We make drive components on our own lines and supply them to builders of small machines: lead-screw tables, belt axes and guided vehicles that run from 24 V. Their designers need a compact brushless servo motor with a built-in encoder. It must bolt to the 80 mm flange pattern they already use and turn the load directly at moderate speed. Their drive feeds three phases and reads a differential incremental encoder with commutation signals. The motor turns endlessly in both directions, with frequent starts and stops. Other means hold the axis when power is off.

The motor is bolted to an aluminium machine plate in workshop air, with dust and splashing water. The leads leave loose, on one side. A damaged encoder cable must be replaceable without taking out the rotor. We expect steady sales for years and can tool up for this motor.

| Item | Target or limit |
|---|---|
| Yearly volume | 10,000 |
| Supply | 24 V DC bus |
| Rated output | 400 W: 2.5 N m at 1500 rpm, continuous, on a blackened 250 x 250 x 6 mm aluminium plate in 40 °C air |
| Peak torque | 6 N m for 3 s |
| Shaft load | 270 N radial at mid-length of the shaft end; 90 N axial, either way |
| Encoder | at least 2000 lines per turn, 5 V |
| Flange | 80 mm square; pilot 70 h7, 3 mm high; four M6 screws on a 90 mm circle, fitted from behind |
| Shaft end | 14 h6 x 30 mm; key 5 x 5 x 20 mm; M5 thread in the end |
| Length behind mounting face | 150 mm at most |
| Cross-section | inside the 80 mm square, except on the cable side, which may reach 70 mm from the axis |
| Mass | 3 kg at most |
| Protection | IP54 |

---

**Getting 6 N m out of an 80 mm square**

The drive is direct, so the air gap has to produce all the torque. The mounting screws pass outside the body on a 90 mm circle. They and the 80 mm square limit the stator to about 74 mm. I give it a 41 mm bore and a 50 mm stack. The shear stress at the bore is then T / (2πr²L) = 2.5 / (2π × 0.0205² × 0.05) = 19 kPa rated and 45 kPa at peak, which suits strong magnets and a small gap. A 30 mm stack would need 76 kPa at peak. A 66 mm stack would bring the peak down to 34 kPa, but it uses the whole length allowance and most of the mass allowance. I stay at 50.

Twelve teeth with one coil each keep the end turns short. Ten poles go with them. Cogging then repeats every 360/60 = 6°, so I split the magnets into two rows set 3° apart, which puts their cogging in opposition. The rotor core is two identical packs of 50 sheets. A tongue in the bore stands 1.5° to one side of a magnet rib, and turning the rear pack over gives the 3°. Twenty loaf magnets, N45SH, are bonded on. A 0.3 mm stainless sleeve keeps them in place and leaves a 0.4 mm gap.

Each coil has 28 turns of 0.95 mm copper. Two coils in series, two such pairs in parallel and three branches in delta give an estimated 0.114 N m/A. That means 2.5 / 0.114 = 22 A rated, about 23 A with drag, and about 57 A at peak, where saturation costs some torque per ampere. The back-EMF at 1500 rpm is 0.114 × 157 / √3 = 10 V between lines. With the winding's own drop I expect 12 V rated and 16 V at peak, while a 24 V bus gives 24 / √2 = 17 V. That covers rated torque, but peak needs a bus of 16 × √2 = 22.6 V plus the drive's own drop. If that isn't there, the coils need fewer turns.

**Heat, and holding the stator**

Warm line resistance is about 0.076 ohm, so copper loss is 1.5 × 23² × 0.076 = 60 W. I estimate 87 W in all. This must reach the housing and then the flange, so the stack sits directly in an aluminium bore.

The housing has one section along its whole 80 mm, so I extrude it in 6063-T6, saw it, bore it and anodise it. A casting with 1.5° of draft would lose 2.1 mm a side over that length, and the walls are only 1.8 mm beside the tie-screw holes and 2.25 mm at the cut corners. The stack is 74.1 mm (-0.015/+0.075) in a 74 JS7 bore, so it is 0.07 to 0.19 mm tight. Rated heat takes 74 × 11e-6 × 72 = 0.06 mm of that, and the loosest pair should still hold about 50 N m. The tightest pair puts 0.19 / 74 × 70,000 = 180 MPa into the housing, about its yield: the thin walls must be worked out. A 3 mm dowel clocks the stator and backs up the fit.

**Keeping the code disc where it belongs**

An encoder with its own bearings would tolerate a wandering shaft, but it adds a coupling and more bearings in air above 90 °C. I choose a bearingless optical kit with 2500 lines. The rear bearing must then fix the shaft endwise. It is a 6202, held by a stamped cap on its outer ring and a circlip behind its inner ring. The front bearing, a 6204, floats, because the aluminium housing and the steel shaft grow differently: 83 × 11e-6 × 72 = 0.07 mm between bearing centres.

A wave spring presses the floating ring rearward with 130 N. A 90 N pull plus about 25 N of O-ring drag makes 115 N, so without a radial load the rotor keeps its seat.

The 270 N load acts 30.5 mm ahead of the front bearing's centre. That bearing carries 270 × 113.5 / 83 = 369 N and the rear one 99 N. Against a rating of about 12.8 kN, the grease will give out long before the steel. A smaller front bearing would also live, but a 20 mm journal is (20/15)⁴ = 3.2 times as stiff as a 15 mm one.

The shaft is C45, turned and ground. At the 13.6 mm relief by the shoulder, bending is 270 × 15 / 246 = 16 MPa. In the keyed length, even a plain 11 mm core sees only 23 MPa of torsion at 6 N m. With 21 MPa of bending and a notch factor of 3, that is 3 × √(21² + 3 × 23²) = 135 MPa, against about 250 MPa of fatigue strength.

**Leads through three walls**

All leads leave through a block on top of the encoder cover. The encoder cable ends in a 15-way plug, so it can be changed. The phases could have a plug too, but that puts three more contacts at 23 A in air above 90 °C. I solder the 2.5 mm² silicone leads into a ring-shaped connection board on the coil ends. They run unbroken to their free ends. The price is that the phase leads belong to the stator.

A silicone bush grips the leads where they pass the rear shield and keeps bending off the solder. In the block, a moulded jaw and two arches flatten the phase sleeve and the encoder cable by 1 mm each, so a pull ends there.

Water is stopped by O-rings on both shield spigots, a gasket under the cover and a moulded seal under the block. At the shaft, the front bearing's own seal and an O-ring round its outer ring do the work. The spring lies outside them, so it and its shim are stainless and their chamber has a 2 mm drain. The drain is opposite the cable block, so it works properly only with the block uppermost. With the shaft level, other positions of the block need more drains; the buyer must be asked how the motor will sit. I fit no lip seal, though the 34 mm seat for one is there.

**Making ten thousand**

That is a million stator sheets a year, so both cores come from progressive dies in 0.5 mm M400-50A. The stator stack is built to length and welded; the rotor sheets interlock by dimples. Both shields and the cover are die-cast A380, machined where they locate or seal. The end insulators are moulded PBT-GF30, and the block and jaw PA6-GF30.

The magnets make assembly awkward. I build the rotor with the rear shield already on it and stand it tip up. The shaft tip leads the magnets by 59 mm, so a centre holds it before they pull. The housed stator then comes down on guides, with the phase leads going ahead through the shield. The front bearing is pressed on by its inner ring, with the shaft supported behind the circlip, so no force crosses the rear bearing. Four M4 x 90 tie screws close the frame. Peak torque is 145 N at their radius, so each needs only about 240 N of clamp at a friction of 0.15. The encoder is set to electrical zero in its slots before the cover goes on.

**Against the targets**

- Volume: the processes suit 10,000 a year; tooling is not costed.
- 24 V, 400 W, 2.5 N m at 1500 rpm: to be tested. I expect the case at about 92 °C, the winding at 115 °C and the encoder at 94 °C, against its limit of 100 °C. That is the tightest thermal margin. A case at 92 °C burns a hand at a touch, so the label carries a 25 mm hot-surface sign, and the manual must tell machine builders to keep the motor out of reach. On a bracket that takes no heat, even 1.5 N m heats the case by 49 W / (0.05 m² × 15 W/m²K) = 65 K, too much for the encoder, so a lower setting must be worked out.
- 6 N m for 3 s: to be tested, with about 1 V between lines in hand at 1500 rpm. There is no thermistor, so the drive's I²t limit must guard winding and leads. For frequent starts and stops I still need the buyer's duty cycle.
- Shaft loads: radial met by calculation, 369 N at the worse bearing against 12.8 kN. The axial pull alone is to be tested: 115 N, or 122 N with the rotor's 0.7 kg hanging shaft down, is close to the spring's 130 N. The full radial load adds up to 369 × 0.15 = 55 N of friction at the floating ring. That makes 177 N, and the rotor can leave its seat: both loads together are not met, and need a wave spring of about 200 N.
- Encoder: met, 2500 lines (2000 asked) at 5 V.
- Flange and shaft end: met: pilot 69.99 x 3 mm (h7), end 13.99 x 30 mm (h6), key 5 x 5 x 20 mm, M5. The housing corners are cut back so that M6 heads pass, without washers.
- Length: met, 134 of 150 mm.
- Cross-section: met. The body keeps to the 80 mm square; on the cable side the label and the sign on it stand 0.4 mm proud of it and the block top is 60 mm from the axis, of 70 allowed.
- Mass: met, about 2.4 of 3 kg.
- IP54: to be tested. The missing lip seal is the weak spot. If it leaks there, a 20 x 34 mm seal must go in.
- Encoder cable: met. Block and cover come off and the rotor stays in; a damaged phase lead means opening the motor.
- Power off: the shaft holds nothing, as the brief allows.

design.py (build123d, millimetres) builds the pieces and their assembly, and ends with product, the parts list, where each made piece names the folder of its shop programs. Its other words: bodies: what moves as one, the first standing still; joins: how the copies of a body hold; joints: a tree, each at 0 in the pose drawn; loose: taken away before the rest moves; flexible: thin and springy; cables: drawn only; order: each copy with the way it comes from, and how far; show: about six seconds of the product at work; stands: false if it is held, hung or bolted down; mounted: what a wall, door or bench holds; bends: pressed aside as the other moves; in_place: wound, tied or threaded where it sits; carries: the load of its use; yearly: how many are made in a year; spec: the ratings, loads, sizes and flows of such a product; drives: what moves each axis; tools: tool points with their payload; tolerances: datums, sizes and fits that matter, by piece. Part 1 of 2:

FILE: design.py
"""80 mm brushless servo motor with encoder: 24 V, 400 W, 2.5 N m at 1500 rpm, 12 slots, 10 poles.

Round pieces are built about their own z, which runs from the flange to the rear; their y is up.
A name that ends in _AT is a station on that axis, measured from the flange's face.
"""

from math import cos, hypot, radians, sin, tan

from build123d import *


# ---- Frame
FRAME = 80
AXIS_HEIGHT = FRAME / 2
RELIEF, RELIEF_R = 26, 6  # the corners are cut away for the mounting screws
TIE = (-21.5, 35.5)  # four tie screws, turned on by quarters
TIE_HOLE, TIE_LENGTH = 4.5, 90  # M4
CAST_DRAFT, CORE_DRAFT, MOULD_DRAFT, ROOT_R = 1.5, 3, 1, 0.6
LEAD_IN = 0.4
EDGE_BREAK = 0.3  # on the cut edges of the castings that a hand meets

# ---- Front shield: IEC-style servo flange, pilot 70 h7, four holes on PCD 90
FLANGE_T, FLANGE_R = 8, 6
MOUNT_PCD, MOUNT_HOLE = 90, 6.6
PILOT_D, PILOT_H = 69.99, 3
POCKET_IN, POCKET_OUT, POCKET_DEPTH, POCKET_R, SPOKE_W = 20, 31, 2, 2, 8
TIE_POCKET_W, TIE_POCKET_DEPTH = 8.2, 4.2
SEAL_SEAT_D, SEAL_FLOOR_AT, SHAFT_HOLE = 34, 3, 25  # seat for a 20 x 34 lip seal, which this version goes without
FRONT_SEAT_AT, FRONT_HUB_D, FRONT_HUB_AT = 4.2, 53, 19.5
FRONT_WEB_AT, FRONT_RECESS_D, RIB_W = 2.5, 67, 2.5
SPIGOT_H, SPIGOT_PLAY = 4.5, 0.03
ORING_CORD, ORING_GROOVE_W, ORING_GROOVE_DEPTH, ORING_OFFSET = 1.5, 2, 1.15, 2.2
SEAT_ORING_AT, SEAT_GROOVE_DEPTH = 10.5, 1.2  # seals the floating outer ring in its seat, and keeps it from creeping
DRAIN_D, DRAIN_R = 2, 22.3  # from the foot of the spring's chamber to the lowest pocket

# ---- Housing
HOUSING_AT, HOUSING_L = FLANGE_T, 80
GROOVE_W, GROOVE_X, GROOVE_DEPTH, SIDE_GROOVE_X, SIDE_GROOVE_DEPTH = 2.5, 16.5, 3, 21.5, 4
FLUTE_R, FLUTE_X, FLUTE_Y = 0.5, -22, (33, 37)
EDGE_R = 0.5
FRONT_BORE, STATOR_BORE_FIT = 73, 74
LABEL_W, LABEL_L, LABEL_T, LABEL_R, LABEL_AT = 30, 77, 0.2, 2, 10.5
SIGN_SIDE, SIGN_AT = 25, 21  # the hot-surface sign, on the front of the label, where the leads do not hide it

# ---- Stator
# Stacks are built to length, not to count: they are measured under the press, and a sheet is added or left out to come within STACK_SCATTER
SLOTS, SHEET, SHEETS, STACK_SCATTER = 12, 0.5, 100, 0.25
STACK_AT, STACK = 27, SHEET * SHEETS
STATOR_D, STATOR_BORE = STATOR_BORE_FIT + 0.1, 41  # shrink fit in a JS7 bore: it still grips at rated heat with both sizes at their limits
STATOR_D_LIMITS = (-0.015, 0.075)  # the outside grows as the die wears
TOOTH_W, TOOTH_TIP, SLOT_FLOOR, SLOT_OPENING, SLOT_R = 4.8, 21.7, 32.5, 2.5, 0.5
PEG_CIRCLE_R, PEG_HOLE, PEG_D, PEG_L, PEGS = 34.5, 2, 1.8, 2.5, 3
WELD_GROOVE_R, WELD_ANGLES = 1, (90, 150, 210, 270, 330)
# A dowel under the label stands in a notch of the stack: it clocks the stator, and backs the shrink fit against the torque
PIN_D, PIN_L, PIN_HOLE, PIN_SUNK, PIN_AT = 3, 4, 2.98, 0.2, STACK_AT + STACK / 2
NOTCH_W, NOTCH_FLOOR, NOTCH_R = 3.2, 35.7, 0.3
STATOR_TURN = 60  # brings the phase leads on the board under the opening in the rear shield
NOTCH_ANGLE = 90 - STATOR_TURN
LINER_T, LINER_R, LINER_PROUD, LINER_LIP = 0.25, 0.3, 0.5, 1.6
INSULATOR_D, INSULATOR_T, INSULATOR_BORE, CHEEK_W, CHEEK_H = 71, 1.3, 41.2, 7.6, 5.6
# The insulator's wall ends 2 short of the rear spigot; only its posts reach on into the spigot's bore, with the board on them
WALL_T, WALL_H, POST_W, POST_H, TABS, TAB_W, TAB_H = 1.2, 4.5, 4, 7, 3, 2, 1.8
# 28 turns in four nested layers. They leave a lane of 2.1 or more down the middle of each slot, for a needle of 1.9
BARE_WIRE, WIRE, WIRE_PITCH, WIRE_BEND_R = 0.95, 1, 1.03, 1.2  # the copper, and the wire over its enamel
LAYER_STEP, FLOOR_TURN = WIRE_PITCH * sin(radians(60)), SLOT_FLOOR - LINER_T - WIRE_PITCH / 2
# Each layer: the place of its first turn (in pitches from the slot's floor), its turns, and how far the wire moves on at the front and at the rear
LAYERS = [(9, 10, 0, -1), (0.5, 8, 1, 0), (7, 7, -1, 0), (0.5, 3, 1, 0)]
# Each turn: its place along the tooth, its step at the front, its distance from the tooth's middle, and the height and bend radius of its end turns
TURNS = [(FLOOR_TURN - (first + k * (front + rear)) * WIRE_PITCH, -front * WIRE_PITCH, TOOTH_W / 2 + LINER_T + WIRE_PITCH / 2 + layer * LAYER_STEP,
          INSULATOR_T + (layer + 0.5) * WIRE_PITCH, WIRE_BEND_R + layer * LAYER_STEP) for layer, (first, turns, front, rear) in enumerate(LAYERS) for k in range(turns)]
COIL_ENDS = [(TURNS[0][0], -TURNS[0][2]), (TURNS[-1][0] + TURNS[-1][1], TURNS[-1][2])]
BOARD_D, BOARD_BORE, BOARD_T, TAIL_HOLE, TAIL_PROUD = 67, 42, 1.6, 1.2, 0.8
BOARD_NOTCH_W, BOARD_NOTCH_FLOOR, BOARD_NOTCH_R = TAB_W + 0.2, 32.2, 0.5  # three tabs in these centre and clock the board
BOARD_AT = STACK_AT + STACK + POST_H

# ---- Phase leads: 2.5 mm2 in silicone, unbroken from the board to their free ends
LEAD_D = 3.3
LEADS, LEAD_PITCH, LEAD_HOLE = (1.5, 27.5), 4.2, 2.4  # their tinned cores, 2.1 across, are soldered through a row of plated holes
# A bush stands on the board: it grips each lead, keeps bending off the solder, and lines the way through the rear shield
BUSH_W, BUSH_T, BUSH_R, BUSH_H, BUSH_FOOT_H, BUSH_HOLE = 14, 6, 1.5, 13, 2, LEAD_D - 0.3

# ---- Rotor
POLES, ROWS, ROW_OFFSET = 10, 2, 3
CORE_FLAT, CORE_RIB_W, CORE_RIB_H = 16.5, 0.8, 0.5
# The die interlocks the sheets into two like packs. Each slides onto the shaft, is bonded there, and is clocked and driven by a tongue in its bore.
# The tongue stands half the offset to one side of a rib, and the rear pack is turned over, which sets the step between the rows
PACK, CORE_BORE, TONGUE_W, TONGUE_TIP, TONGUE_ANGLE = SHEETS // ROWS, 22.08, 3.95, 9.8, 90 + ROW_OFFSET / 2
DIMPLES, DIMPLE_CIRCLE_R, DIMPLE_D, DIMPLE_H, DIMPLE_GRIP = 5, 13.8, 1.5, 0.25, 0.02
MAGNET_W, MAGNET_T, MAGNET_EDGE, MAGNET_L = 9.7, 3.2, 1.6, STACK / ROWS - STACK_SCATTER - 0.15
RING_D, RING_BORE, RING_T, RING_CHAMFER = 2 * (CORE_FLAT + MAGNET_T), 22, 3, 0.3
SLEEVE_BORE, SLEEVE_T, SLEEVE_L = RING_D + 0.2, 0.3, 54  # epoxy fills the play; 0.4 of air gap is left

# ---- Bearings: bore, outside, width, and the diameter where the rings part
FRONT_BEARING, REAR_BEARING = (20, 47, 14, 28.9), (15, 35, 11, 21.7)  # 6204, 6202
FRONT_BEARING_AT, REAR_BEARING_AT = 6.5, 91
SEAT_PLAY, SEAT_GRIP = 0.02, 0.008  # H7 in the shields, k5 on the shaft
SHIM_D, SHIM_BORE, SHIM_T = 46.8, 37, 0.3
# The wave spring presses with 130 N, more than the rated 90 N pull on the shaft and the O-ring's 25 N of drag, so the rear bearing and the code disc keep their place
WAVE_D, WAVE_BORE, WAVE_T, WAVES, WAVE_PRESS = 46.4, 38.8, 0.46, 4, 0.3
CIRCLIP_GROOVE_D, CIRCLIP_GROOVE_W, CIRCLIP_T = 14.3, 1.1, 1  # DIN 471 15 x 1
CAP_T, CAP_BORE, CAP_D, CAP_EAR_W, CAP_PCD, CAP_HOLE = 3, 30, 42, 9, 50, 3.4
CAP_NIP = 0.2  # the outer ring stands proud of its seat, by 0.05 if it is 0.12 narrow and the seat 0.03 deep: the cap always bears on the ring
CAP_SCREWS = 4  # driven from the encoder's side into the cap, crosswise to 0.4 N m

# ---- Shaft: end 14 h6 x 30 to IEC 60072, key DIN 6885 A 5 x 5 x 20
SHAFT_END_D, SHAFT_END_L, SHOULDER_AT = 13.99, 30, -2
TIP_AT = SHOULDER_AT - SHAFT_END_L
KEY_W, KEY_L, KEYWAY_DEPTH, KEY_AT = 5, 20, 3, -27
KEYWAY_W, KEY_TURN = 4.98, -32  # P9
END_THREAD, END_THREAD_L, END_DRILL, END_DRILL_L = 5, 12, 4.2, 16
COLLAR_D, CORE_SEAT_D, NECK_D, NECK_AT = 25, RING_BORE + 0.04, 19, 81
CORE_KEYWAY_W, CORE_KEYWAY_FLOOR = 4, 9.6  # for the tongues of the packs, open to the rear
STUB_D, STUB_AT, SHAFT_REAR_AT = 7.99, 105, 124  # 8 g5 for the encoder
RELIEF_DEPTH, CENTRE_HOLE = 0.2, 3  # grinding reliefs at the shoulders, and the centre in the stub
SHAFT_CAP_L, SHAFT_CAP_WALL, SHAFT_CAP_TIP_D, SHAFT_CAP_BRIM_D, SHAFT_CAP_DRAFT = 31, 1, 16.4, 23, 0.8
RIDGE_W, RIDGE_TOP, SHAFT_CAP_GRIP = 6.9, 10, 0.3

# ---- Rear shield; heights from its joint face
REAR_AT, REAR_T = HOUSING_AT + HOUSING_L, 7
REAR_RECESS_D, REAR_HUB_D, REAR_HUB_H = 69, 42, 17
ENCODER_COLLAR_D, ENCODER_COLLAR_H, LUG_PCD, LUG_D = 29.985, 2, 41.5, 8  # seat of a 48 mm kit encoder
ENCODER_SCREW_ANGLES, LUG_THREAD_L, LUG_DRILL_L = (0, 180), 7.5, 9.5
REAR_SEAT_MOUTH, REAR_SEAT_FLOOR = REAR_BEARING_AT - REAR_AT + CAP_NIP, REAR_BEARING_AT - REAR_AT + REAR_BEARING[2]
ABUTMENT_D, ABUTMENT_RELIEF = 30, 0.5
CAP_PAD_W, CAP_PAD_H = 7, 1  # under the heads of the cap's screws
REGISTER_D, REGISTER_W, REGISTER_H, REGISTER_GAP = 62.6, 2, 3.5, 36  # centres the cover
BUSH_PLAY = 0.7

# ---- Encoder cover; heights from its joint face
COVER_AT, COVER_L, COVER_D, COVER_WALL, COVER_EDGE_R = REAR_AT + REAR_T, 39, 68, 2.5, 2.5
COVER_FLANGE, COVER_FLANGE_T, COVER_TAB_W = 75, 3.5, 41
COVER_SCREW, COVER_HOLE = (22.5, 33), 3.4
PEDESTAL_W, PEDESTAL_L, PEDESTAL_T, CHANNEL_W = 37, 29, 5, 20
GASKET_T, GASKET_W, REBATE_W, REBATE_DEPTH = 2, 2.5, 3.7, 1.55  # between machined faces: squeezed by 0.45, and by 0.2 if all sizes are at their limits
GASKET_WEB_Y, GASKET_GRIP = 22.3, 0.2  # its web hugs the lead bush, and so shuts the encoder off from the winding
WINDOW_W, WINDOW_L, WINDOW_R, WINDOW_AT = 17, 9.5, 2.5, 108.75  # the encoder's plug and the sleeved phase leads pass it

# ---- Cable block; built upright about the middle of its foot
BLOCK_W, BLOCK_L, BLOCK_H, BLOCK_TOP_W, BLOCK_SHOULDER, BLOCK_AT = 34, 18, 20, 20, 15.5, 107
BLOCK_GABLE_R, BLOCK_EDGE_R = 4, 1.2
BLOCK_SCREW_X, BLOCK_SCREW_Y, BLOCK_HOLE, BLOCK_COUNTERBORE, BLOCK_SEAT = 12.5, 5, 2.9, 5, 14.5
BLOCK_THREAD_L, BLOCK_DRILL_L = 6.5, 8  # blind, so that they do not pass the seal
EXIT_H, SLEEVE_X, LEAD_SLEEVE_D, SIGNAL_X, SIGNAL_D = 12.5, -4, 8, 5, 6
BLOCK_WALL, ROOM_W, ROOM_TOP_W, ROOM_SHOULDER = 2, 19, 13, 13.5
# The cables lie on a jaw that stands in the block's front, and the block's screws draw its arches down on them until each is BITE flatter
JAW_W, JAW_T, JAW_EAR_W, JAW_EAR_T, JAW_PLAY, JAW_GAP, BITE = 17.8, 3, 18.8, 1.6, 0.1, 0.2, 1
SHUT_OFF_DRAFT = 3  # of the sides of the jaw and of its window, along which the halves of the block's mould shut
# The seal's foot is squeezed by 0.45, and by 0.25 if all sizes are at their limits; its wall is larger than its pocket by SEAL_OVER
SEAL_W, SEAL_L, SEAL_WALL, SEAL_GRIP, SEAL_OVER, SEAL_PLAY = 20.6, 14.1, 3, 0.7, 0.5, 0.1
SEAL_FRONT = JAW_T - BLOCK_L / 2

# ---- Kit encoder; heights from its seat
ENCODER_AT = REAR_AT + REAR_HUB_H
ENCODER_D, ENCODER_FOOT, ENCODER_BOARD_H, ENCODER_BOARD_T = 47.4, 5, 15.4, 1.6
HUB_D, HUB_H, SET_SCREW_H, SET_SCREW_L, DISC_D, DISC_H, DISC_T = 20, 5.5, 9, 4, 34, 12.5, 1
ENCODER_POSTS = [(-12, 17.5), (12, 17.5), (-20, -9), (20, -9)]
PINS, PIN_PITCH, SOCKET_Y = 15, 1.25, 12


def turned(points):
    """Half a section through the axis, from (radius, height) corners."""
    with BuildSketch(Plane.XZ) as half:
        Polygon(*points, align=None)
    return half.sketch


def quarters(point):
    x, y = point
    return [(x, y), (-y, x), (-x, -y), (y, -x)]


def polar(r, angle):
    return r * cos(radians(angle)), r * sin(radians(angle))


def swung(point, angle):
    (x, y), (c, s) = point, polar(1, angle)
    return x * c - y * s, x * s + y * c


def lean(height, draft):
    return height * tan(radians(draft))


def edges_at(part, height, within=FRAME):
    """The edges that lie at one height, within a radius."""
    return [e for e in part.edges().filter_by(Plane.XY) if abs(e.center().Z - height) < 0.01 and hypot(e.center().X, e.center().Y) < within]


def rim(part, axis, station):
    """The outline of the largest flat face at a station on an axis."""
    faces = [f for f in part.faces().filter_by(axis) if abs(f.center().dot(axis.direction) - station) < 0.01]
    return max(faces, key=lambda f: f.area).outer_wire()


def frame_outline(across, edge_r):
    """The square with its four corners relieved."""
    with BuildSketch() as outline:
        Rectangle(across, across)
        with Locations(*quarters((RELIEF + FRAME / 2, RELIEF + FRAME / 2))):
            RectangleRounded(FRAME, FRAME, RELIEF_R, mode=Mode.SUBTRACT)
        fillet([v for v in outline.vertices() if min(abs(v.X), abs(v.Y)) < RELIEF + 0.01], edge_r)
    return outline.sketch


def spigot_section(bore, inside_d):
    """A shield's spigot with its O-ring groove, from the joint face up."""
    r, groove = (bore - SPIGOT_PLAY) / 2, bore / 2 - ORING_GROOVE_DEPTH
    low, high = ORING_OFFSET - ORING_GROOVE_W / 2, ORING_OFFSET + ORING_GROOVE_W / 2
    return [(inside_d / 2 - lean(SPIGOT_H, CORE_DRAFT), 0), (r, 0), (r, low), (groove, low), (groove, high), (r, high),
            (r, SPIGOT_H - LEAD_IN), (r - LEAD_IN, SPIGOT_H), (inside_d / 2, SPIGOT_H)]


# ======================================================================= frame
def front_shield_body():
    """The shield before it is bored and drilled."""
    recess_r = FRONT_RECESS_D / 2 - lean(SPIGOT_H, CORE_DRAFT)
    hub_foot = FRONT_HUB_D / 2 + lean(FRONT_HUB_AT - FRONT_WEB_AT, 2)
    with BuildPart() as shield:
        with BuildSketch(Plane.XY.offset(FLANGE_T)):
            RectangleRounded(FRAME, FRAME, FLANGE_R)
        extrude(amount=-FLANGE_T, taper=CAST_DRAFT)
        revolve(turned([(0, 0), (PILOT_D / 2, 0), (PILOT_D / 2, LEAD_IN - PILOT_H), (PILOT_D / 2 - LEAD_IN, -PILOT_H), (0, -PILOT_H)]), Axis.Z)
        # Four pockets between the spokes of the pilot
        with BuildSketch(Plane.XY.offset(-PILOT_H)) as pockets:
            Circle(POCKET_OUT)
            Circle(POCKET_IN, mode=Mode.SUBTRACT)
            for angle in (45, -45):
                Rectangle(FRAME, SPOKE_W, rotation=angle, mode=Mode.SUBTRACT)
            fillet(pockets.vertices(), POCKET_R)
        extrude(amount=POCKET_DEPTH, taper=10, mode=Mode.SUBTRACT)
        fillet(edges_at(shield, POCKET_DEPTH - PILOT_H), ROOT_R)
        # Open pockets for the heads of the tie screws
        with BuildSketch():
            with PolarLocations(0, 4), Locations((TIE[0], TIE[1] + TIE_POCKET_W / 2)):
                SlotCenterToCenter(TIE_POCKET_W, TIE_POCKET_W, rotation=90)
        extrude(amount=TIE_POCKET_DEPTH, taper=CORE_DRAFT, mode=Mode.SUBTRACT)
        # Spigot, and the ribbed recess round the bearing hub
        revolve(turned([(r, FLANGE_T + z) for r, z in spigot_section(FRONT_BORE, FRONT_RECESS_D)]), Axis.Z)
        recess = turned([(0, FRONT_WEB_AT), (recess_r - lean(FLANGE_T - FRONT_WEB_AT, CORE_DRAFT), FRONT_WEB_AT), (recess_r, FLANGE_T), (0, FLANGE_T)])
        revolve(recess, Axis.Z, mode=Mode.SUBTRACT)
        revolve(turned([(0, FRONT_WEB_AT), (hub_foot, FRONT_WEB_AT), (FRONT_HUB_D / 2, FRONT_HUB_AT), (0, FRONT_HUB_AT)]), Axis.Z)
        fillet(edges_at(shield, FRONT_WEB_AT), 1)
        with BuildSketch(Plane.XY.offset(FRONT_WEB_AT)):
            with PolarLocations((hub_foot + recess_r) / 2, 8, start_angle=22.5):
                Rectangle(recess_r - hub_foot + 3, RIB_W)
        extrude(amount=FLANGE_T - FRONT_WEB_AT - 1, taper=CORE_DRAFT)
    return shield.part


def make_front_shield():
    seat_r = (FRONT_BEARING[1] + SEAT_PLAY) / 2
    with BuildPart() as shield:
        add(front_shield_body())
        # Seal seat, shaft hole and bearing seat
        revolve(turned([(0, -PILOT_H), (SEAL_SEAT_D / 2 + LEAD_IN, -PILOT_H), (SEAL_SEAT_D / 2, LEAD_IN - PILOT_H), (SEAL_SEAT_D / 2, SEAL_FLOOR_AT),
                        (SHAFT_HOLE / 2, SEAL_FLOOR_AT), (SHAFT_HOLE / 2, FRONT_SEAT_AT), (seat_r, FRONT_SEAT_AT),
                        (seat_r, FRONT_HUB_AT - LEAD_IN), (seat_r + LEAD_IN, FRONT_HUB_AT), (0, FRONT_HUB_AT)]), Axis.Z, mode=Mode.SUBTRACT)
        with BuildSketch():
            with PolarLocations(MOUNT_PCD / 2, 4, start_angle=45):
                Circle(MOUNT_HOLE / 2)
            with Locations(*quarters(TIE)):
                Circle(TIE_HOLE / 2)
        extrude(amount=FLANGE_T, mode=Mode.SUBTRACT)
        # O-ring groove in the bearing seat, and the drain
        with Locations((0, 0, SEAT_ORING_AT)):
            Cylinder(FRONT_BEARING[1] / 2 + SEAT_GROOVE_DEPTH, ORING_GROOVE_W, mode=Mode.SUBTRACT)
        with BuildSketch(Plane.XY.offset(-PILOT_H)), Locations((0, -DRAIN_R)):
            Circle(DRAIN_D / 2)
        extrude(amount=PILOT_H + FRONT_SEAT_AT, mode=Mode.SUBTRACT)
        # Both rims of the flange, and both mouths of its mounting holes
        mouths = [e for e in shield.edges().filter_by(GeomType.CIRCLE) if abs(e.radius - MOUNT_HOLE / 2) < 0.01]
        chamfer([*rim(shield, Axis.Z, 0).edges(), *rim(shield, Axis.Z, FLANGE_T).edges(), *mouths], EDGE_BREAK)
    return shield.part


def housing_profile(bore):
    """The extruded section."""
    with BuildSketch() as profile:
        add(frame_outline(FRAME, EDGE_R))
        with PolarLocations(0, 4):
            with Locations((GROOVE_X, FRAME / 2), (-GROOVE_X, FRAME / 2)):
                SlotOverall(2 * GROOVE_DEPTH, GROOVE_W, rotation=90, mode=Mode.SUBTRACT)
            with Locations((SIDE_GROOVE_X, FRAME / 2)):
                SlotOverall(2 * SIDE_GROOVE_DEPTH, GROOVE_W, rotation=90, mode=Mode.SUBTRACT)
            with Locations((FLUTE_X, FRAME / 2), *[(-RELIEF, y) for y in FLUTE_Y]):
                Circle(FLUTE_R, mode=Mode.SUBTRACT)
            with Locations(TIE):
                Circle(TIE_HOLE / 2, mode=Mode.SUBTRACT)
        Circle(bore / 2, mode=Mode.SUBTRACT)
    return profile.sketch


def make_housing():
    shoulder, front, rear = STACK_AT - HOUSING_AT, FRONT_BORE / 2, STATOR_BORE_FIT / 2
    with BuildPart() as housing:
        extrude(housing_profile(FRONT_BORE - 1), HOUSING_L)
        # The stator goes in from the rear, against the shoulder
        revolve(turned([(0, 0), (front + LEAD_IN, 0), (front, 2 * LEAD_IN), (front, shoulder), (rear, shoulder),
                        (rear, HOUSING_L - 2 * LEAD_IN), (rear + LEAD_IN, HOUSING_L), (0, HOUSING_L)]), Axis.Z, mode=Mode.SUBTRACT)
        # Reamed hole for the stator's dowel
        with BuildSketch(Plane.XZ.offset(-FRAME / 2)), Locations((0, PIN_AT - HOUSING_AT)):
            Circle(PIN_HOLE / 2)
        extrude(amount=PIN_L, mode=Mode.SUBTRACT)
    return housing.part


def hub_outline():
    """The rear hub with two lugs for the encoder."""
    with BuildSketch() as hub:
        Circle(REAR_HUB_D / 2)
        with Locations(*[polar(LUG_PCD / 2, a) for a in ENCODER_SCREW_ANGLES]):
            Circle(LUG_D / 2)
        fillet([v for v in hub.vertices() if abs(hypot(v.X, v.Y) - REAR_HUB_D / 2) < 0.01], 1.5)
    return hub.sketch


CAP_SCREW_ANGLES = [360 / CAP_SCREWS * (k + 0.5) for k in range(CAP_SCREWS)]
CAP_SCREW_PLACES = [polar(CAP_PCD / 2, a) for a in CAP_SCREW_ANGLES]


def rear_shield_body():
    """The shield before it is bored and tapped."""
    collar_r, top = ENCODER_COLLAR_D / 2, REAR_HUB_H + ENCODER_COLLAR_H
    with BuildPart() as shield:
        extrude(frame_outline(FRAME, 1), REAR_T, taper=CAST_DRAFT)
        revolve(turned([(0, 0), *[(r, -z) for r, z in spigot_section(STATOR_BORE_FIT, REAR_RECESS_D)[1:-1]], (0, -SPIGOT_H)]), Axis.Z)
        extrude(Pos(0, 0, REAR_T) * hub_outline(), REAR_HUB_H - REAR_T, taper=CAST_DRAFT)
        fillet(edges_at(shield, REAR_T, within=REGISTER_D / 2), ROOT_R)
        revolve(turned([(0, REAR_HUB_H), (collar_r, REAR_HUB_H), (collar_r, top - LEAD_IN), (collar_r - LEAD_IN, top), (0, top)]), Axis.Z)
        # Register for the cover, open at the lead bush
        with BuildSketch(Plane.XY.offset(REAR_T)):
            Circle(REGISTER_D / 2)
            Circle(REGISTER_D / 2 - REGISTER_W, mode=Mode.SUBTRACT)
            Rectangle(REGISTER_GAP, FRAME, align=(Align.CENTER, Align.MIN), mode=Mode.SUBTRACT)
        extrude(amount=REGISTER_H, taper=5)
        with BuildSketch(Plane.XY.offset(REAR_T)), PolarLocations(CAP_PCD / 2, CAP_SCREWS, start_angle=CAP_SCREW_ANGLES[0]):
            Rectangle(REGISTER_D - REGISTER_W - CAP_PCD, CAP_PAD_W)
        extrude(amount=CAP_PAD_H, taper=5)
        # Opening for the lead bush, wider on the side from which that enters
        with BuildSketch(Plane.XY.offset(REAR_T)), Locations(LEADS):
            RectangleRounded(BUSH_W + 2 * BUSH_PLAY, BUSH_T + 2 * BUSH_PLAY, 2)
        extrude(amount=-REAR_T, taper=-2 * CORE_DRAFT, mode=Mode.SUBTRACT)
    return shield.part


def make_rear_shield():
    seat_r, mouth, floor, top = (REAR_BEARING[1] + SEAT_PLAY) / 2, REAR_SEAT_MOUTH, REAR_SEAT_FLOOR, REAR_HUB_H + ENCODER_COLLAR_H
    recess_r = REAR_RECESS_D / 2
    with BuildPart() as shield:
        add(rear_shield_body())
        # Bored in one holding: the recess round the board, the face for the cap, and the bearing seat, relieved so that only the outer ring bears
        revolve(turned([(0, -SPIGOT_H), (recess_r + LEAD_IN, -SPIGOT_H), (recess_r, LEAD_IN - SPIGOT_H), (recess_r, mouth - LEAD_IN), (recess_r - LEAD_IN, mouth),
                        (seat_r + LEAD_IN, mouth), (seat_r, mouth + LEAD_IN), (seat_r, floor), (ABUTMENT_D / 2, floor),
                        (ABUTMENT_D / 2, floor + ABUTMENT_RELIEF), (SHAFT_HOLE / 2, floor + ABUTMENT_RELIEF), (SHAFT_HOLE / 2, top), (0, top)]), Axis.Z, mode=Mode.SUBTRACT)
        with BuildSketch():
            with Locations(*quarters(TIE)):
                Circle(4 / 2)
            with Locations(*quarters(COVER_SCREW)):
                Circle(3 / 2)
            with Locations(*CAP_SCREW_PLACES):
                Circle(CAP_HOLE / 2)
        extrude(amount=REAR_T + CAP_PAD_H, mode=Mode.SUBTRACT)
        for d, depth in ((3, LUG_THREAD_L), (2.5, LUG_DRILL_L)):
            with BuildSketch(Plane.XY.offset(REAR_HUB_H)), Locations(*[polar(LUG_PCD / 2, a) for a in ENCODER_SCREW_ANGLES]):
                Circle(d / 2)
            extrude(amount=-depth, mode=Mode.SUBTRACT)
        chamfer(rim(shield, Axis.Z, REAR_T).edges(), EDGE_BREAK)
    return shield.part


def cover_room(grow):
    """The mouth of the cover, a circle with the channel for the leads, grown all round."""
    with BuildSketch() as room:
        Circle(COVER_D / 2 - COVER_WALL + grow)
        RectangleRounded(CHANNEL_W + 2 * grow, FRAME / 2 - PEDESTAL_T + grow, 1 + grow, align=(Align.CENTER, Align.MIN))
    return room.sketch


def encoder_cover_body():
    """The cover before its rebate, window and holes are cut."""
    outer, inner, depth = COVER_D / 2, COVER_D / 2 - COVER_WALL, COVER_L - COVER_WALL
    with BuildPart() as cover:
        with BuildSketch(Plane.XZ) as cup:
            Polygon((0, 0), (outer, 0), (outer - lean(COVER_L, 1), COVER_L), (0, COVER_L), align=None)
            fillet(cup.vertices().group_by(Axis.Y)[-1].sort_by(Axis.X)[-1], COVER_EDGE_R)
        revolve(axis=Axis.Z)
        extrude(frame_outline(COVER_FLANGE, 1.5), COVER_FLANGE_T, taper=CORE_DRAFT)
        fillet(edges_at(cover, COVER_FLANGE_T, within=outer), 1)
        # Pedestal for the cable block, milled flat on top
        for width, length in ((PEDESTAL_W, PEDESTAL_L), (COVER_TAB_W, COVER_FLANGE_T)):
            with BuildSketch(Plane.XZ.offset(-FRAME / 2)) as plan:
                Trapezoid(width, length, 90 - CAST_DRAFT, align=(Align.CENTER, Align.MIN))
                fillet(plan.vertices().group_by(Axis.Y)[-1], 1.5)
            extrude(amount=FRAME / 4)
        # Room for the encoder and channel for the leads
        with BuildSketch(Plane.XZ) as room:
            Polygon((0, 0), (inner, 0), (inner - lean(depth, CAST_DRAFT), depth), (0, depth), align=None)
            fillet(room.vertices().group_by(Axis.Y)[-1].sort_by(Axis.X)[-1], 1.5)
        revolve(axis=Axis.Z, mode=Mode.SUBTRACT)
        with BuildSketch():
            RectangleRounded(CHANNEL_W, FRAME / 2 - PEDESTAL_T, 1.5, align=(Align.CENTER, Align.MIN))
        extrude(amount=PEDESTAL_L - COVER_WALL, taper=2, mode=Mode.SUBTRACT)
    return cover.part


def make_encoder_cover():
    with BuildPart() as cover:
        add(encoder_cover_body())
        extrude(cover_room(REBATE_W), REBATE_DEPTH, mode=Mode.SUBTRACT)
        with BuildSketch(), Locations(*quarters(COVER_SCREW)):
            Circle(COVER_HOLE / 2)
        extrude(amount=COVER_FLANGE_T, mode=Mode.SUBTRACT)
        pedestal = Plane.XZ.offset(-FRAME / 2)
        with BuildSketch(pedestal), Locations((0, WINDOW_AT - COVER_AT)):
            RectangleRounded(WINDOW_W, WINDOW_L, WINDOW_R)
        extrude(amount=PEDESTAL_T + 2, mode=Mode.SUBTRACT)
        for d, depth in ((2.5, BLOCK_THREAD_L), (2.05, BLOCK_DRILL_L)):
            with BuildSketch(pedestal), Locations((0, BLOCK_AT - COVER_AT)), GridLocations(2 * BLOCK_SCREW_X, 2 * BLOCK_SCREW_Y, 2, 2):
                Circle(d / 2)
            extrude(amount=depth, mode=Mode.SUBTRACT)
        # The rims of the joint face and of the pedestal's top
        chamfer([*rim(cover, Axis.Z, 0).edges(), *rim(cover, Axis.Y, FRAME / 2).edges()], EDGE_BREAK)
    return cover.part


def gasket_outline():
    with BuildSketch() as outline:
        add(cover_room(GASKET_W))
        add(cover_room(0), mode=Mode.SUBTRACT)
        with Locations((0, GASKET_WEB_Y)):
            RectangleRounded(CHANNEL_W + 2 * GASKET_W, FRAME / 2 - PEDESTAL_T + GASKET_W - GASKET_WEB_Y, 1 + GASKET_W, align=(Align.CENTER, Align.MIN))
        with Locations(LEADS):
            RectangleRounded(BUSH_W - 2 * GASKET_GRIP, BUSH_T - 2 * GASKET_GRIP, BUSH_R - GASKET_GRIP, mode=Mode.SUBTRACT)
    return outline.sketch


def make_cover_gasket():
    with BuildPart() as gasket:
        extrude(gasket_outline(), GASKET_T)
    return gasket.part


def gable(width, shoulder, top_width, height, draft, corner_r):
    """The cable block's front view, or that of the room in it."""
    side = width / 2 - lean(shoulder, draft)
    with BuildSketch(Plane.XZ) as view:
        Polygon((-width / 2, 0), (width / 2, 0), (side, shoulder), (top_width / 2, height), (-top_width / 2, height), (-side, shoulder), align=None)
        fillet([v for v in view.vertices() if v.Y > 1], corner_r)
    return view.sketch


def cable_exits(rise=0.0, grip=0.0):
    with BuildSketch(Plane.XZ) as exits:
        for x, d in ((SLEEVE_X, LEAD_SLEEVE_D), (SIGNAL_X, SIGNAL_D)):
            with Locations((x, EXIT_H + rise)):
                Circle((d - grip) / 2)
    return exits.sketch


def jaw_body(height, play=0.0, past=0.0):
    """The jaw, or its seat, which runs past it at both ends. Its ears stand behind the block's front, and take a pull on the cables."""
    with BuildPart() as body:
        with BuildSketch(), Locations((0, SEAL_FRONT + past)):
            Rectangle(JAW_W + 2 * play, JAW_T + 2 * past, align=(Align.CENTER, Align.MAX))
        extrude(amount=height, taper=MOULD_DRAFT)
        with BuildSketch(Plane.XZ):
            Trapezoid(JAW_W + 2 * play, height, 90 - SHUT_OFF_DRAFT, align=(Align.CENTER, Align.MIN))
        extrude(amount=BLOCK_L, mode=Mode.INTERSECT)
        with BuildSketch(), Locations((0, SEAL_FRONT + past)):
            Rectangle(JAW_EAR_W + 2 * play, JAW_EAR_T + past + play, align=(Align.CENTER, Align.MAX))
        extrude(amount=height, taper=MOULD_DRAFT)
    return body.part


def jaw_window(past):
    """Seat of the jaw, with the two arches over it."""
    with BuildPart() as window:
        add(jaw_body(EXIT_H - BITE / 2, JAW_PLAY, past))
        extrude(Pos(0, SEAL_FRONT + past) * cable_exits(rise=-BITE / 2), JAW_T + 2 * past)
    return window.part


def seal_plan(grow):
    with BuildSketch() as plan, Locations((0, SEAL_FRONT + SEAL_L / 2)):
        RectangleRounded(SEAL_W + 2 * grow, SEAL_L + 2 * grow, 0.5 + grow)
    return plan.sketch


def block_body():
    with BuildPart() as body:
        extrude(gable(BLOCK_W, BLOCK_SHOULDER, BLOCK_TOP_W, BLOCK_H, MOULD_DRAFT, BLOCK_GABLE_R), BLOCK_L, both=True)
        with BuildSketch(Plane.YZ) as side:
            Trapezoid(BLOCK_L, BLOCK_H + 0.1, 90 - MOULD_DRAFT, align=(Align.CENTER, Align.MIN))
            fillet(side.vertices().group_by(Axis.Y)[-1], BLOCK_EDGE_R)
        extrude(amount=BLOCK_W, both=True, mode=Mode.INTERSECT)
    return body.part


def block_room():
    """All of it is open to the foot, so that the block comes straight down over the cables."""
    with BuildPart() as room:
        # Pocket for the seal's wall, and the narrower room behind it in which the leads turn down
        extrude(gable(ROOM_W, ROOM_SHOULDER, ROOM_TOP_W, BLOCK_H - BLOCK_WALL, MOULD_DRAFT, 2), BLOCK_L, both=True)
        with BuildSketch():
            with Locations((0, SEAL_FRONT + SEAL_WALL / 2)):
                Rectangle(BLOCK_W, SEAL_WALL + 4 * SEAL_PLAY)
            with Locations((0, WINDOW_AT - BLOCK_AT - SEAL_WALL / 4)):
                Rectangle(WINDOW_W, WINDOW_L + SEAL_WALL / 2)
        extrude(amount=BLOCK_H, taper=MOULD_DRAFT, mode=Mode.INTERSECT)
        add(jaw_window(past=1))
    return room.part


def make_cable_block():
    with BuildPart() as block:
        add(block_body())
        # Room for jaw, seal and leads, rebate for the seal's foot, and cores between the screws
        add(block_room(), mode=Mode.SUBTRACT)
        extrude(seal_plan(SEAL_PLAY), REBATE_DEPTH, mode=Mode.SUBTRACT)
        # The rebate runs on beside the jaw's ears, and leaves 1 of room for the vestige of its gate
        with BuildSketch(), Locations((0, SEAL_FRONT - JAW_EAR_T - JAW_PLAY)):
            Rectangle(SEAL_W + 2 * SEAL_PLAY, JAW_T, align=(Align.CENTER, Align.MIN))
        extrude(amount=REBATE_DEPTH, mode=Mode.SUBTRACT)
        with BuildSketch(), GridLocations(2 * BLOCK_SCREW_X + 1.4, 0, 2, 1):
            Circle(2)
        extrude(amount=BLOCK_SHOULDER - 0.5, taper=MOULD_DRAFT, mode=Mode.SUBTRACT)
        with BuildSketch(Plane.XY.offset(BLOCK_SEAT)), GridLocations(2 * BLOCK_SCREW_X, 2 * BLOCK_SCREW_Y, 2, 2):
            Circle(BLOCK_COUNTERBORE / 2)
        extrude(amount=BLOCK_H - BLOCK_SEAT, taper=-MOULD_DRAFT, mode=Mode.SUBTRACT)
        with BuildSketch(Plane.XY.offset(BLOCK_SEAT)), GridLocations(2 * BLOCK_SCREW_X, 2 * BLOCK_SCREW_Y, 2, 2):
            Circle(BLOCK_HOLE / 2)
        extrude(amount=-BLOCK_SEAT, taper=-0.6, mode=Mode.SUBTRACT)
    return block.part


def make_cable_jaw():  # flush with the block's front, under the cables
    with BuildPart() as jaw:
        add(jaw_body(EXIT_H - BITE / 2 - JAW_GAP))
        extrude(cable_exits(rise=BITE / 2), BLOCK_L, mode=Mode.SUBTRACT)
    return jaw.part


def make_cable_seal():
    # Foot gasket and two-hole grommet in one; the cables squeeze its webs by a quarter
    # A knife slit runs from each hole to the top: the cables are pressed in there, and the block's tapered pocket shuts the slits
    with BuildPart() as seal:
        wall = gable(ROOM_W + SEAL_OVER, ROOM_SHOULDER + SEAL_OVER, ROOM_TOP_W, BLOCK_H - BLOCK_WALL + SEAL_OVER, MOULD_DRAFT, 2)
        extrude(Pos(0, SEAL_FRONT + SEAL_WALL) * wall, SEAL_WALL)
        with BuildSketch():
            add(seal_plan(0))
            with Locations((0, WINDOW_AT - BLOCK_AT)):
                RectangleRounded(WINDOW_W, WINDOW_L, 1, mode=Mode.SUBTRACT)
        extrude(amount=GASKET_T)
        extrude(cable_exits(grip=SEAL_GRIP), BLOCK_L / 2, mode=Mode.SUBTRACT)
    return seal.part


def make_label():
    with BuildPart() as label:
        with BuildSketch():
            RectangleRounded(LABEL_W, LABEL_L, LABEL_R)
        extrude(amount=LABEL_T)
    return label.part


# ======================================================================= stator
HALF_PITCH = 180 / SLOTS


def slot_wall(start):
    """The wall of the slot that lies along x, from start under one tooth's tip to the middle of its floor."""
    corners = [(TOOTH_TIP, start), (TOOTH_TIP, TOOTH_W / 2), (SLOT_FLOOR, TOOTH_W / 2), (SLOT_FLOOR, lean(SLOT_FLOOR, HALF_PITCH))]
    return [swung(p, -HALF_PITCH) for p in corners]


def slot_corners():
    """One slot with its opening, as (x, y, corner radius); it runs on into the bore."""
    tip, *wall = slot_wall(lean(TOOTH_TIP, HALF_PITCH) - SLOT_OPENING / 2 / cos(radians(HALF_PITCH)))
    half = [(STATOR_BORE / 2 - 1, tip[1], 0), (*tip, 0), *[(*p, SLOT_R) for p in wall]]
    return half + [(x, -y, r) for x, y, r in half[-2::-1]]


def slots():
    corners = slot_corners()
    with BuildSketch() as slot:
        Polygon(*[c[:2] for c in corners], align=None)
        fillet([v for v in slot.vertices() if any(r and hypot(v.X - x, v.Y - y) < 0.01 for x, y, r in corners)], SLOT_R)
    with BuildSketch() as ring, PolarLocations(0, SLOTS, start_angle=HALF_PITCH):
        add(slot.sketch)
    return ring.sketch


def make_stator_lamination():
    with BuildPart() as lamination:
        with BuildSketch():
            Circle(STATOR_D / 2)
            Circle(STATOR_BORE / 2, mode=Mode.SUBTRACT)
            add(slots(), mode=Mode.SUBTRACT)
            with PolarLocations(PEG_CIRCLE_R, PEGS):
                Circle(PEG_HOLE / 2, mode=Mode.SUBTRACT)
            with Locations(*[polar(STATOR_D / 2, a) for a in WELD_ANGLES]):
                Circle(WELD_GROOVE_R, mode=Mode.SUBTRACT)
            with Locations(polar(NOTCH_FLOOR + NOTCH_W / 2, NOTCH_ANGLE)):
                RectangleRounded(NOTCH_W, NOTCH_W, NOTCH_R, rotation=NOTCH_ANGLE, mode=Mode.SUBTRACT)
        extrude(amount=SHEET)
    return lamination.part


TAB_ANGLES = [2 * HALF_PITCH + 360 / TABS * k for k in range(TABS)]


def insulator_wall():
    """The outer wall: a post behind each tooth carries the board, and three posts end in a tab."""
    inside = SLOT_FLOOR + 0.05
    with BuildPart() as wall:
        Cylinder(INSULATOR_D / 2, WALL_H, align=(Align.CENTER, Align.CENTER, Align.MIN))
        with BuildSketch(Plane.XY.offset(WALL_H)), PolarLocations(inside, SLOTS):
            Rectangle(4 * WALL_T, POST_W)
        extrude(amount=POST_H - WALL_H, taper=CORE_DRAFT)
        with BuildSketch(Plane.XY.offset(POST_H)), PolarLocations(inside, TABS, start_angle=TAB_ANGLES[0]):
            Rectangle(4 * WALL_T, TAB_W)
        extrude(amount=TAB_H, taper=2 * CORE_DRAFT)
        with BuildSketch(Plane.XY.offset(INSULATOR_T)):
            RegularPolygon(inside + WALL_T, SLOTS, major_radius=False, rotation=HALF_PITCH)
            RegularPolygon(inside, SLOTS, major_radius=False, rotation=HALF_PITCH, mode=Mode.SUBTRACT)
        extrude(amount=POST_H + TAB_H, taper=MOULD_DRAFT, mode=Mode.INTERSECT)
    return wall.part


def make_end_insulator():
    with BuildPart() as insulator:
        with BuildSketch():
            Circle(INSULATOR_D / 2)
            Circle(INSULATOR_BORE / 2, mode=Mode.SUBTRACT)
            add(slots(), mode=Mode.SUBTRACT)
        extrude(amount=INSULATOR_T)
        # The wire bends over the edges of each tooth
        with BuildSketch(Plane.YZ.offset(TOOTH_TIP), mode=Mode.PRIVATE) as edges:
            with Locations((0, INSULATOR_T)):
                Rectangle(TOOTH_W + 1, INSULATOR_T)
            RectangleRounded(TOOTH_W + 0.02, 2 * INSULATOR_T + 0.02, 0.7, mode=Mode.SUBTRACT)
        rounding = extrude(edges.sketch, SLOT_FLOOR - TOOTH_TIP, mode=Mode.PRIVATE)
        with PolarLocations(0, SLOTS):
            add(rounding, mode=Mode.SUBTRACT)
        # Outer wall and inner cheeks keep the end turns in
        add(insulator_wall())
        with BuildSketch(Plane.XY.offset(INSULATOR_T)), PolarLocations(INSULATOR_BORE / 2 + 0.05, SLOTS):
            Rectangle(TOOTH_TIP - INSULATOR_BORE / 2 - 0.1, CHEEK_W, align=(Align.MIN, Align.CENTER))
        extrude(amount=CHEEK_H - INSULATOR_T, taper=MOULD_DRAFT)
        with BuildSketch(), PolarLocations(PEG_CIRCLE_R, PEGS):
            Circle(PEG_D / 2)
        extrude(amount=-PEG_L, taper=2)
    return insulator.part


def liner_corners():
    half = slot_wall(TOOTH_W / 2 + LINER_LIP)
    return half + [(x, -y) for x, y in half[-2::-1]]


def make_slot_liner():
    with BuildPart() as liner:
        with BuildSketch():
            with BuildLine():
                outside = FilletPolyline(*liner_corners(), radius=LINER_R + LINER_T)
                offset(outside, LINER_T, side=Side.LEFT, kind=Kind.INTERSECTION, closed=True)
            make_face()
        extrude(amount=STACK + 2 * LINER_PROUD)
    return liner.part


def coil_corners():
    """The wire's way round the tooth that lies along x, as (corner, bend radius), from tail to tail."""
    tail = BOARD_AT - STACK_AT + BOARD_T + TAIL_PROUD
    way = [(Vector(*COIL_ENDS[0], tail), 0)]
    for (x, step, side, height, r), following in zip(TURNS, TURNS[1:] + [None]):
        way += [(Vector(x, -side, -height), r), (Vector(x + step, side, -height), r)]
        if following:
            next_x, _, next_side, height, next_r = following
            way += [(Vector(x + step, side, STACK + height), r), (Vector(next_x, -next_side, STACK + height), next_r)]
    return way + [(Vector(*COIL_ENDS[1], tail), 0)]


def make_coil():
    way = coil_corners()
    with BuildPart() as coil:
        with BuildLine() as path:
            here = way[0][0]
            for (before, _), (corner, r), (after, _) in zip(way, way[1:], way[2:]):
                heading = (corner - before).normalized()
                Line(here, corner - heading * r)
                here = corner + (after - corner).normalized() * r
                TangentArc(corner - heading * r, here, tangent=heading)
            Line(here, way[-1][0])
        with BuildSketch(Plane(way[0][0])):
            Circle(WIRE / 2)
        sweep(path=path.wire())
    return coil.part


TAIL_PLACES = [[swung(end, 2 * HALF_PITCH * tooth) for end in COIL_ENDS] for tooth in range(SLOTS)]
LEAD_PLACES = [(LEADS[0] + k * LEAD_PITCH, LEADS[1]) for k in (1, 0, -1)]  # U yellow, W blue, V green
LEAD_PADS = [swung(place, -STATOR_TURN) for place in LEAD_PLACES]


def board_outline():
    with BuildSketch() as outline:
        Circle(BOARD_D / 2)
        Circle(BOARD_BORE / 2, mode=Mode.SUBTRACT)
        with PolarLocations(BOARD_NOTCH_FLOOR + BOARD_NOTCH_W / 2, TABS, start_angle=TAB_ANGLES[0]):
            RectangleRounded(BOARD_NOTCH_W, BOARD_NOTCH_W, BOARD_NOTCH_R, mode=Mode.SUBTRACT)
    return outline.sketch


def make_connection_board():
    with BuildPart() as board:
        with BuildSketch():
            add(board_outline())
            with Locations(*[place for ends in TAIL_PLACES for place in ends]):
                Circle(TAIL_HOLE / 2, mode=Mode.SUBTRACT)
            with Locations(*LEAD_PADS):
                Circle(LEAD_HOLE / 2, mode=Mode.SUBTRACT)
        extrude(amount=BOARD_T)
    return board.part


def bush_holes():
    with BuildSketch() as holes, GridLocations(LEAD_PITCH, 0, len(LEAD_PLACES), 1):
        Circle(BUSH_HOLE / 2)
    return holes.sketch


def make_lead_bush():
    """Its narrow foot stands between the soldered ends of two coils."""
    with BuildPart() as bush:
        with BuildSketch():
            Rectangle(2 * LEAD_PITCH, BUSH_T)
        extrude(amount=BUSH_FOOT_H)
        with BuildSketch(Plane.XY.offset(BUSH_FOOT_H)):
            RectangleRounded(BUSH_W, BUSH_T, BUSH_R)
        extrude(amount=BUSH_H - BUSH_FOOT_H)
        chamfer(edges_at(bush, BUSH_H), LEAD_IN)
        extrude(bush_holes(), BUSH_H, mode=Mode.SUBTRACT)
    return bush.part


# ======================================================================= rotor
CIRCLIP_AT = REAR_BEARING_AT + REAR_BEARING[2]
SHAFT_STEPS = [(SHAFT_END_D, SHOULDER_AT), (FRONT_BEARING[0] + SEAT_GRIP, FRONT_BEARING_AT + FRONT_BEARING[2]), (COLLAR_D, STACK_AT - RING_T),
               (CORE_SEAT_D, NECK_AT), (NECK_D, REAR_BEARING_AT), (REAR_BEARING[0] + SEAT_GRIP, STUB_AT), (STUB_D, SHAFT_REAR_AT)]


def shaft_outline():
    """(radius, station) from the tip to the rear; each step has a chamfer on the end that faces away from the collar."""
    points, start, rising = [], TIP_AT, True
    for d, end in SHAFT_STEPS:
        r = d / 2
        points += [(r - LEAD_IN, start), (r, start + LEAD_IN)] if rising else [(r, start)]
        rising = rising and d != COLLAR_D
        points += [(r, end)] if rising or d == COLLAR_D else [(r, end - LEAD_IN), (r - LEAD_IN, end)]
        start = end
    return points

def make_shaft():
    with BuildPart() as shaft:
        revolve(turned([(0, TIP_AT), *shaft_outline(), (0, SHAFT_REAR_AT)]), Axis.Z)
        # Circlip groove, and a relief in each ground seat at its shoulder
        grooves = [(CIRCLIP_GROOVE_D, CIRCLIP_AT), *[(d - 2 * RELIEF_DEPTH, end - CIRCLIP_GROOVE_W) for d, end in SHAFT_STEPS[:2]],
                   *[(d - 2 * RELIEF_DEPTH, start) for (_, start), (d, _) in zip(SHAFT_STEPS[2:], SHAFT_STEPS[3:]) if d != NECK_D]]
        for d, start in grooves:
            with BuildSketch(Plane.XY.offset(start)):
                Circle(d / 2 + 1)
                Circle(d / 2, mode=Mode.SUBTRACT)
            extrude(amount=CIRCLIP_GROOVE_W, mode=Mode.SUBTRACT)
        revolve(turned([(0, SHAFT_REAR_AT), (CENTRE_HOLE / 2, SHAFT_REAR_AT), (0, SHAFT_REAR_AT - lean(CENTRE_HOLE / 2, 60))]), Axis.Z, mode=Mode.SUBTRACT)
        with BuildSketch(Plane.XZ.offset(KEYWAY_DEPTH - SHAFT_END_D / 2)), Locations((0, KEY_AT + KEY_L / 2)):
            SlotOverall(KEY_L, KEYWAY_W, rotation=90)
        extrude(amount=-KEY_W, mode=Mode.SUBTRACT)
        with BuildSketch(Plane.XZ.offset(-CORE_KEYWAY_FLOOR)), Locations((0, (STACK_AT + NECK_AT) / 2)):
            SlotCenterToCenter(NECK_AT - STACK_AT, CORE_KEYWAY_W, rotation=90)
        extrude(amount=-CORE_KEYWAY_W, mode=Mode.SUBTRACT)
        thread, drill = END_THREAD / 2, END_DRILL / 2
        revolve(turned([(0, TIP_AT), (thread + 0.5, TIP_AT), (thread, TIP_AT + 0.85), (thread, TIP_AT + END_THREAD_L), (drill, TIP_AT + END_THREAD_L),
                        (drill, TIP_AT + END_DRILL_L), (0, TIP_AT + END_DRILL_L + lean(drill, 20))]), Axis.Z, mode=Mode.SUBTRACT)
    return shaft.part


def core_corners():
    """Ten flats for the magnets, with a rib at each corner that spaces them."""
    half = 180 / POLES
    root = (CORE_FLAT - CORE_RIB_W / 2 * sin(radians(half))) / cos(radians(half))
    rib = [(root, -CORE_RIB_W / 2), (root + CORE_RIB_H, -CORE_RIB_W / 2), (root + CORE_RIB_H, CORE_RIB_W / 2), (root, CORE_RIB_W / 2)]
    return [swung(p, half * (2 * pole + 1)) for pole in range(POLES) for p in rib]


def core_bore():
    with BuildSketch() as bore:
        Circle(CORE_BORE / 2)
        with PolarLocations(TONGUE_TIP + TONGUE_W / 2, 1, start_angle=TONGUE_ANGLE):
            RectangleRounded(TONGUE_W, TONGUE_W, SHEET / 2, mode=Mode.SUBTRACT)
    return bore.sketch


def rotor_sheet():
    with BuildPart() as lamination:
        with BuildSketch() as sheet:
            Polygon(*core_corners(), align=None)
            fillet(sheet.vertices().group_by(SortBy.DISTANCE)[-1], SHEET / 2)
            add(core_bore(), mode=Mode.SUBTRACT)
        extrude(amount=SHEET)
    return lamination.part


def make_rotor_lamination():
    """Five half-sheared dimples: the die presses their pegs into the pits of the sheet before."""
    with BuildPart() as lamination:
        add(rotor_sheet())
        with BuildSketch(), PolarLocations(DIMPLE_CIRCLE_R, DIMPLES):
            Circle(DIMPLE_D / 2)
        extrude(amount=DIMPLE_H, mode=Mode.SUBTRACT)
        with BuildSketch(Plane.XY.offset(SHEET)), PolarLocations(DIMPLE_CIRCLE_R, DIMPLES):
            Circle((DIMPLE_D + DIMPLE_GRIP) / 2)
        extrude(amount=DIMPLE_H)
    return lamination.part


def make_rotor_end_lamination():
    """The first sheet of a pack: its dimples are punched through, which parts it from the pack before."""
    with BuildPart() as lamination:
        add(rotor_sheet())
        with PolarLocations(DIMPLE_CIRCLE_R, DIMPLES):
            Hole(DIMPLE_D / 2)
    return lamination.part


def make_magnet():
    with BuildPart() as magnet:
        with BuildSketch():
            with BuildLine():
                edges = [(MAGNET_EDGE, -MAGNET_W / 2), (MAGNET_EDGE, MAGNET_W / 2)]
                Polyline(edges[0], (0, -MAGNET_W / 2), (0, MAGNET_W / 2), edges[1])
                ThreePointArc(edges[0], (MAGNET_T, 0), edges[1])
            make_face()
        extrude(amount=MAGNET_L)
    return magnet.part


def ring(outside, bore, height):
    with BuildPart() as plain:
        with BuildSketch():
            Circle(outside / 2)
            Circle(bore / 2, mode=Mode.SUBTRACT)
        extrude(amount=height)
    return plain.part


def make_magnet_sleeve():
    return ring(SLEEVE_BORE + 2 * SLEEVE_T, SLEEVE_BORE, SLEEVE_L)


def make_balance_ring():
    with BuildPart() as balance:
        add(ring(RING_D, RING_BORE, RING_T))
        chamfer(balance.edges().filter_by(GeomType.CIRCLE), RING_CHAMFER)
    return balance.part


def cap_outline():
    with BuildSketch() as outline:
        Circle(CAP_D / 2)
        for angle in CAP_SCREW_ANGLES[:CAP_SCREWS // 2]:
            SlotCenterToCenter(CAP_PCD, CAP_EAR_W, rotation=angle)
        fillet([v for v in outline.vertices() if abs(v.Y) > 1 and abs(hypot(v.X, v.Y) - CAP_D / 2) < 0.01], 2)
    return outline.sketch


def make_bearing_cap():
    with BuildPart() as cap:
        extrude(cap_outline(), CAP_T)
        Hole(CAP_BORE / 2)
        with Locations(*CAP_SCREW_PLACES):
            Hole(3 / 2)
    return cap.part


def keyed_circle(d, width, top):
    with BuildSketch() as outline:
        Circle(d / 2)
        RectangleRounded(width, top, 0.3, align=(Align.CENTER, Align.MIN))
    return outline.sketch


def make_shaft_cap():
    """Built from its closed end toward its brim."""
    key_top = SHAFT_END_D / 2 - KEYWAY_DEPTH + KEY_W
    with BuildPart() as cap:
        with BuildSketch():
            add(keyed_circle(SHAFT_CAP_TIP_D, RIDGE_W, RIDGE_TOP))
        extrude(amount=SHAFT_CAP_L, taper=-SHAFT_CAP_DRAFT)
        with BuildSketch(Plane.XY.offset(SHAFT_CAP_L)):
            Circle(SHAFT_CAP_BRIM_D / 2)
        extrude(amount=-SHAFT_CAP_WALL)
        # Its closed end is stretched over the shaft
        with BuildSketch(Plane.XY.offset(SHAFT_CAP_WALL)):
            add(keyed_circle(SHAFT_END_D - SHAFT_CAP_GRIP, KEY_W, key_top))
        extrude(amount=SHAFT_CAP_L, taper=-SHAFT_CAP_DRAFT, mode=Mode.SUBTRACT)
    return cap.part


# ======================================================================= bought pieces
def make_key():
    with BuildPart() as key:
        with BuildSketch():
            SlotOverall(KEY_L, KEY_W, rotation=90)
        extrude(amount=KEY_W)
    return key.part


def make_warning_sign():
    """A triangle of film; its black print is not drawn."""
    with BuildPart() as sign:
        with BuildSketch() as triangle:
            Polygon(*[polar(SIGN_SIDE / 2 / cos(radians(30)), a) for a in (90, 210, 330)], align=None)
            fillet(triangle.vertices(), LABEL_R)
        extrude(amount=LABEL_T)
    return sign.part


def make_stator_pin():
    """ISO 2338 3 x 4."""
    with BuildPart() as pin:
        Cylinder(PIN_D / 2, PIN_L, align=(Align.CENTER, Align.CENTER, Align.MIN))
        chamfer(pin.edges().filter_by(GeomType.CIRCLE), PIN_D / 10)
    return pin.part


def make_cap_screw(d, length):
    """ISO 4762."""
    head, socket = {2.5: (4.5, 2), 3: (5.5, 2.5), 4: (7, 3)}[d]
    with BuildPart() as screw:
        revolve(turned([(0, -length), (0.38 * d, -length), (d / 2, 0.12 * d - length), (d / 2, 0), (head / 2, 0), (head / 2, 0.9 * d), (0.45 * head, d), (0, d)]), Axis.Z)
        with BuildSketch(Plane.XY.offset(d)):
            RegularPolygon(socket / 2, 6, major_radius=False)
        extrude(amount=-0.55 * d, mode=Mode.SUBTRACT)
    return screw.part


def make_set_screw():
    """ISO 4026 M3 x 4."""
    with BuildPart() as screw:
        revolve(turned([(0, -SET_SCREW_L), (1.15, -SET_SCREW_L), (1.5, 0.35 - SET_SCREW_L), (1.5, 0), (0, 0)]), Axis.Z)
        with BuildSketch():
            RegularPolygon(0.75, 6, major_radius=False)
        extrude(amount=-1.5, mode=Mode.SUBTRACT)
    return screw.part


def make_inner_ring(bearing):
    bore, _, width, parting = bearing
    return ring(parting - 0.3, bore, width)


def make_outer_ring(bearing):
    _, outside, width, parting = bearing
    with BuildPart() as outer:
        add(ring(outside, parting + 0.3, width))
        chamfer(outer.edges().filter_by(GeomType.CIRCLE).group_by(SortBy.RADIUS)[-1], 0.3)
    return outer.part


def make_wave_washer():
    # 3.8 high when free and 2 when fitted; drawn only a little higher than its room
    rise = (FRONT_BEARING_AT - SHIM_T - FRONT_SEAT_AT - WAVE_T + WAVE_PRESS) / 2
    with BuildPart() as washer:
        with BuildLine(mode=Mode.PRIVATE):
            rims = [Spline(*[(*polar(d / 2, a), rise * (1 - cos(radians(WAVES * a)))) for a in range(0, 360, 10)], periodic=True) for d in (WAVE_BORE, WAVE_D)]
        extrude(Face.make_surface_from_curves(*[rim.edge() for rim in rims]), WAVE_T, dir=(0, 0, 1))
    return washer.part


def make_circlip():
    """DIN 471 15 x 1."""
    r = CIRCLIP_GROOVE_D / 2
    with BuildPart() as clip:
        with BuildSketch():
            with Locations((0, -0.5)):
                Circle(r + 1.7)
            with GridLocations(4.6, 0, 2, 1), Locations((0, r + 1.3)):
                Circle(1.8)
                Circle(0.85, mode=Mode.SUBTRACT)
            Circle(r, mode=Mode.SUBTRACT)
            Rectangle(1.6, 2 * r, align=(Align.CENTER, Align.MIN), mode=Mode.SUBTRACT)
        extrude(amount=CIRCLIP_T)
    return clip.part


def make_o_ring(face_d, groove_depth):
    """As fitted, midway between the face that it seals and the floor of its groove; the depth counts outward."""
    with BuildPart() as o_ring:
        Torus((face_d + groove_depth) / 2, ORING_CORD / 2)
    return o_ring.part


def make_encoder_base():
    """Die-cast horseshoe with two slots for setting the zero, posts for the board, and the lamp under the disc."""
    with BuildPart() as base:
        with BuildSketch():
            Circle(ENCODER_D / 2)
            Circle(30 / 2, mode=Mode.SUBTRACT)
            with Locations((0, -13)):
                Rectangle(ENCODER_D, ENCODER_D, align=(Align.CENTER, Align.MAX), mode=Mode.SUBTRACT)
            for angle in ENCODER_SCREW_ANGLES:
                SlotArc(Edge.make_circle(LUG_PCD / 2, start_angle=angle - 10, end_angle=angle + 10), 3.2, mode=Mode.SUBTRACT)
        extrude(amount=ENCODER_FOOT)
        with BuildSketch(Plane.XY.offset(ENCODER_FOOT)):
            Circle(ENCODER_D / 2)
            Circle(DISC_D / 2 + 1.5, mode=Mode.SUBTRACT)
            Polygon((0, 0), polar(ENCODER_D, 45), polar(ENCODER_D, 135), align=None, mode=Mode.INTERSECT)
            with Locations(*ENCODER_POSTS[2:]):
                Circle(1.7)
        extrude(amount=ENCODER_BOARD_H - ENCODER_FOOT)
        with Locations((0, HUB_D / 2 + 2, ENCODER_FOOT)):
            Box(9, 8, DISC_H - ENCODER_FOOT - 1, align=(Align.CENTER, Align.MIN, Align.MIN))
    return base.part
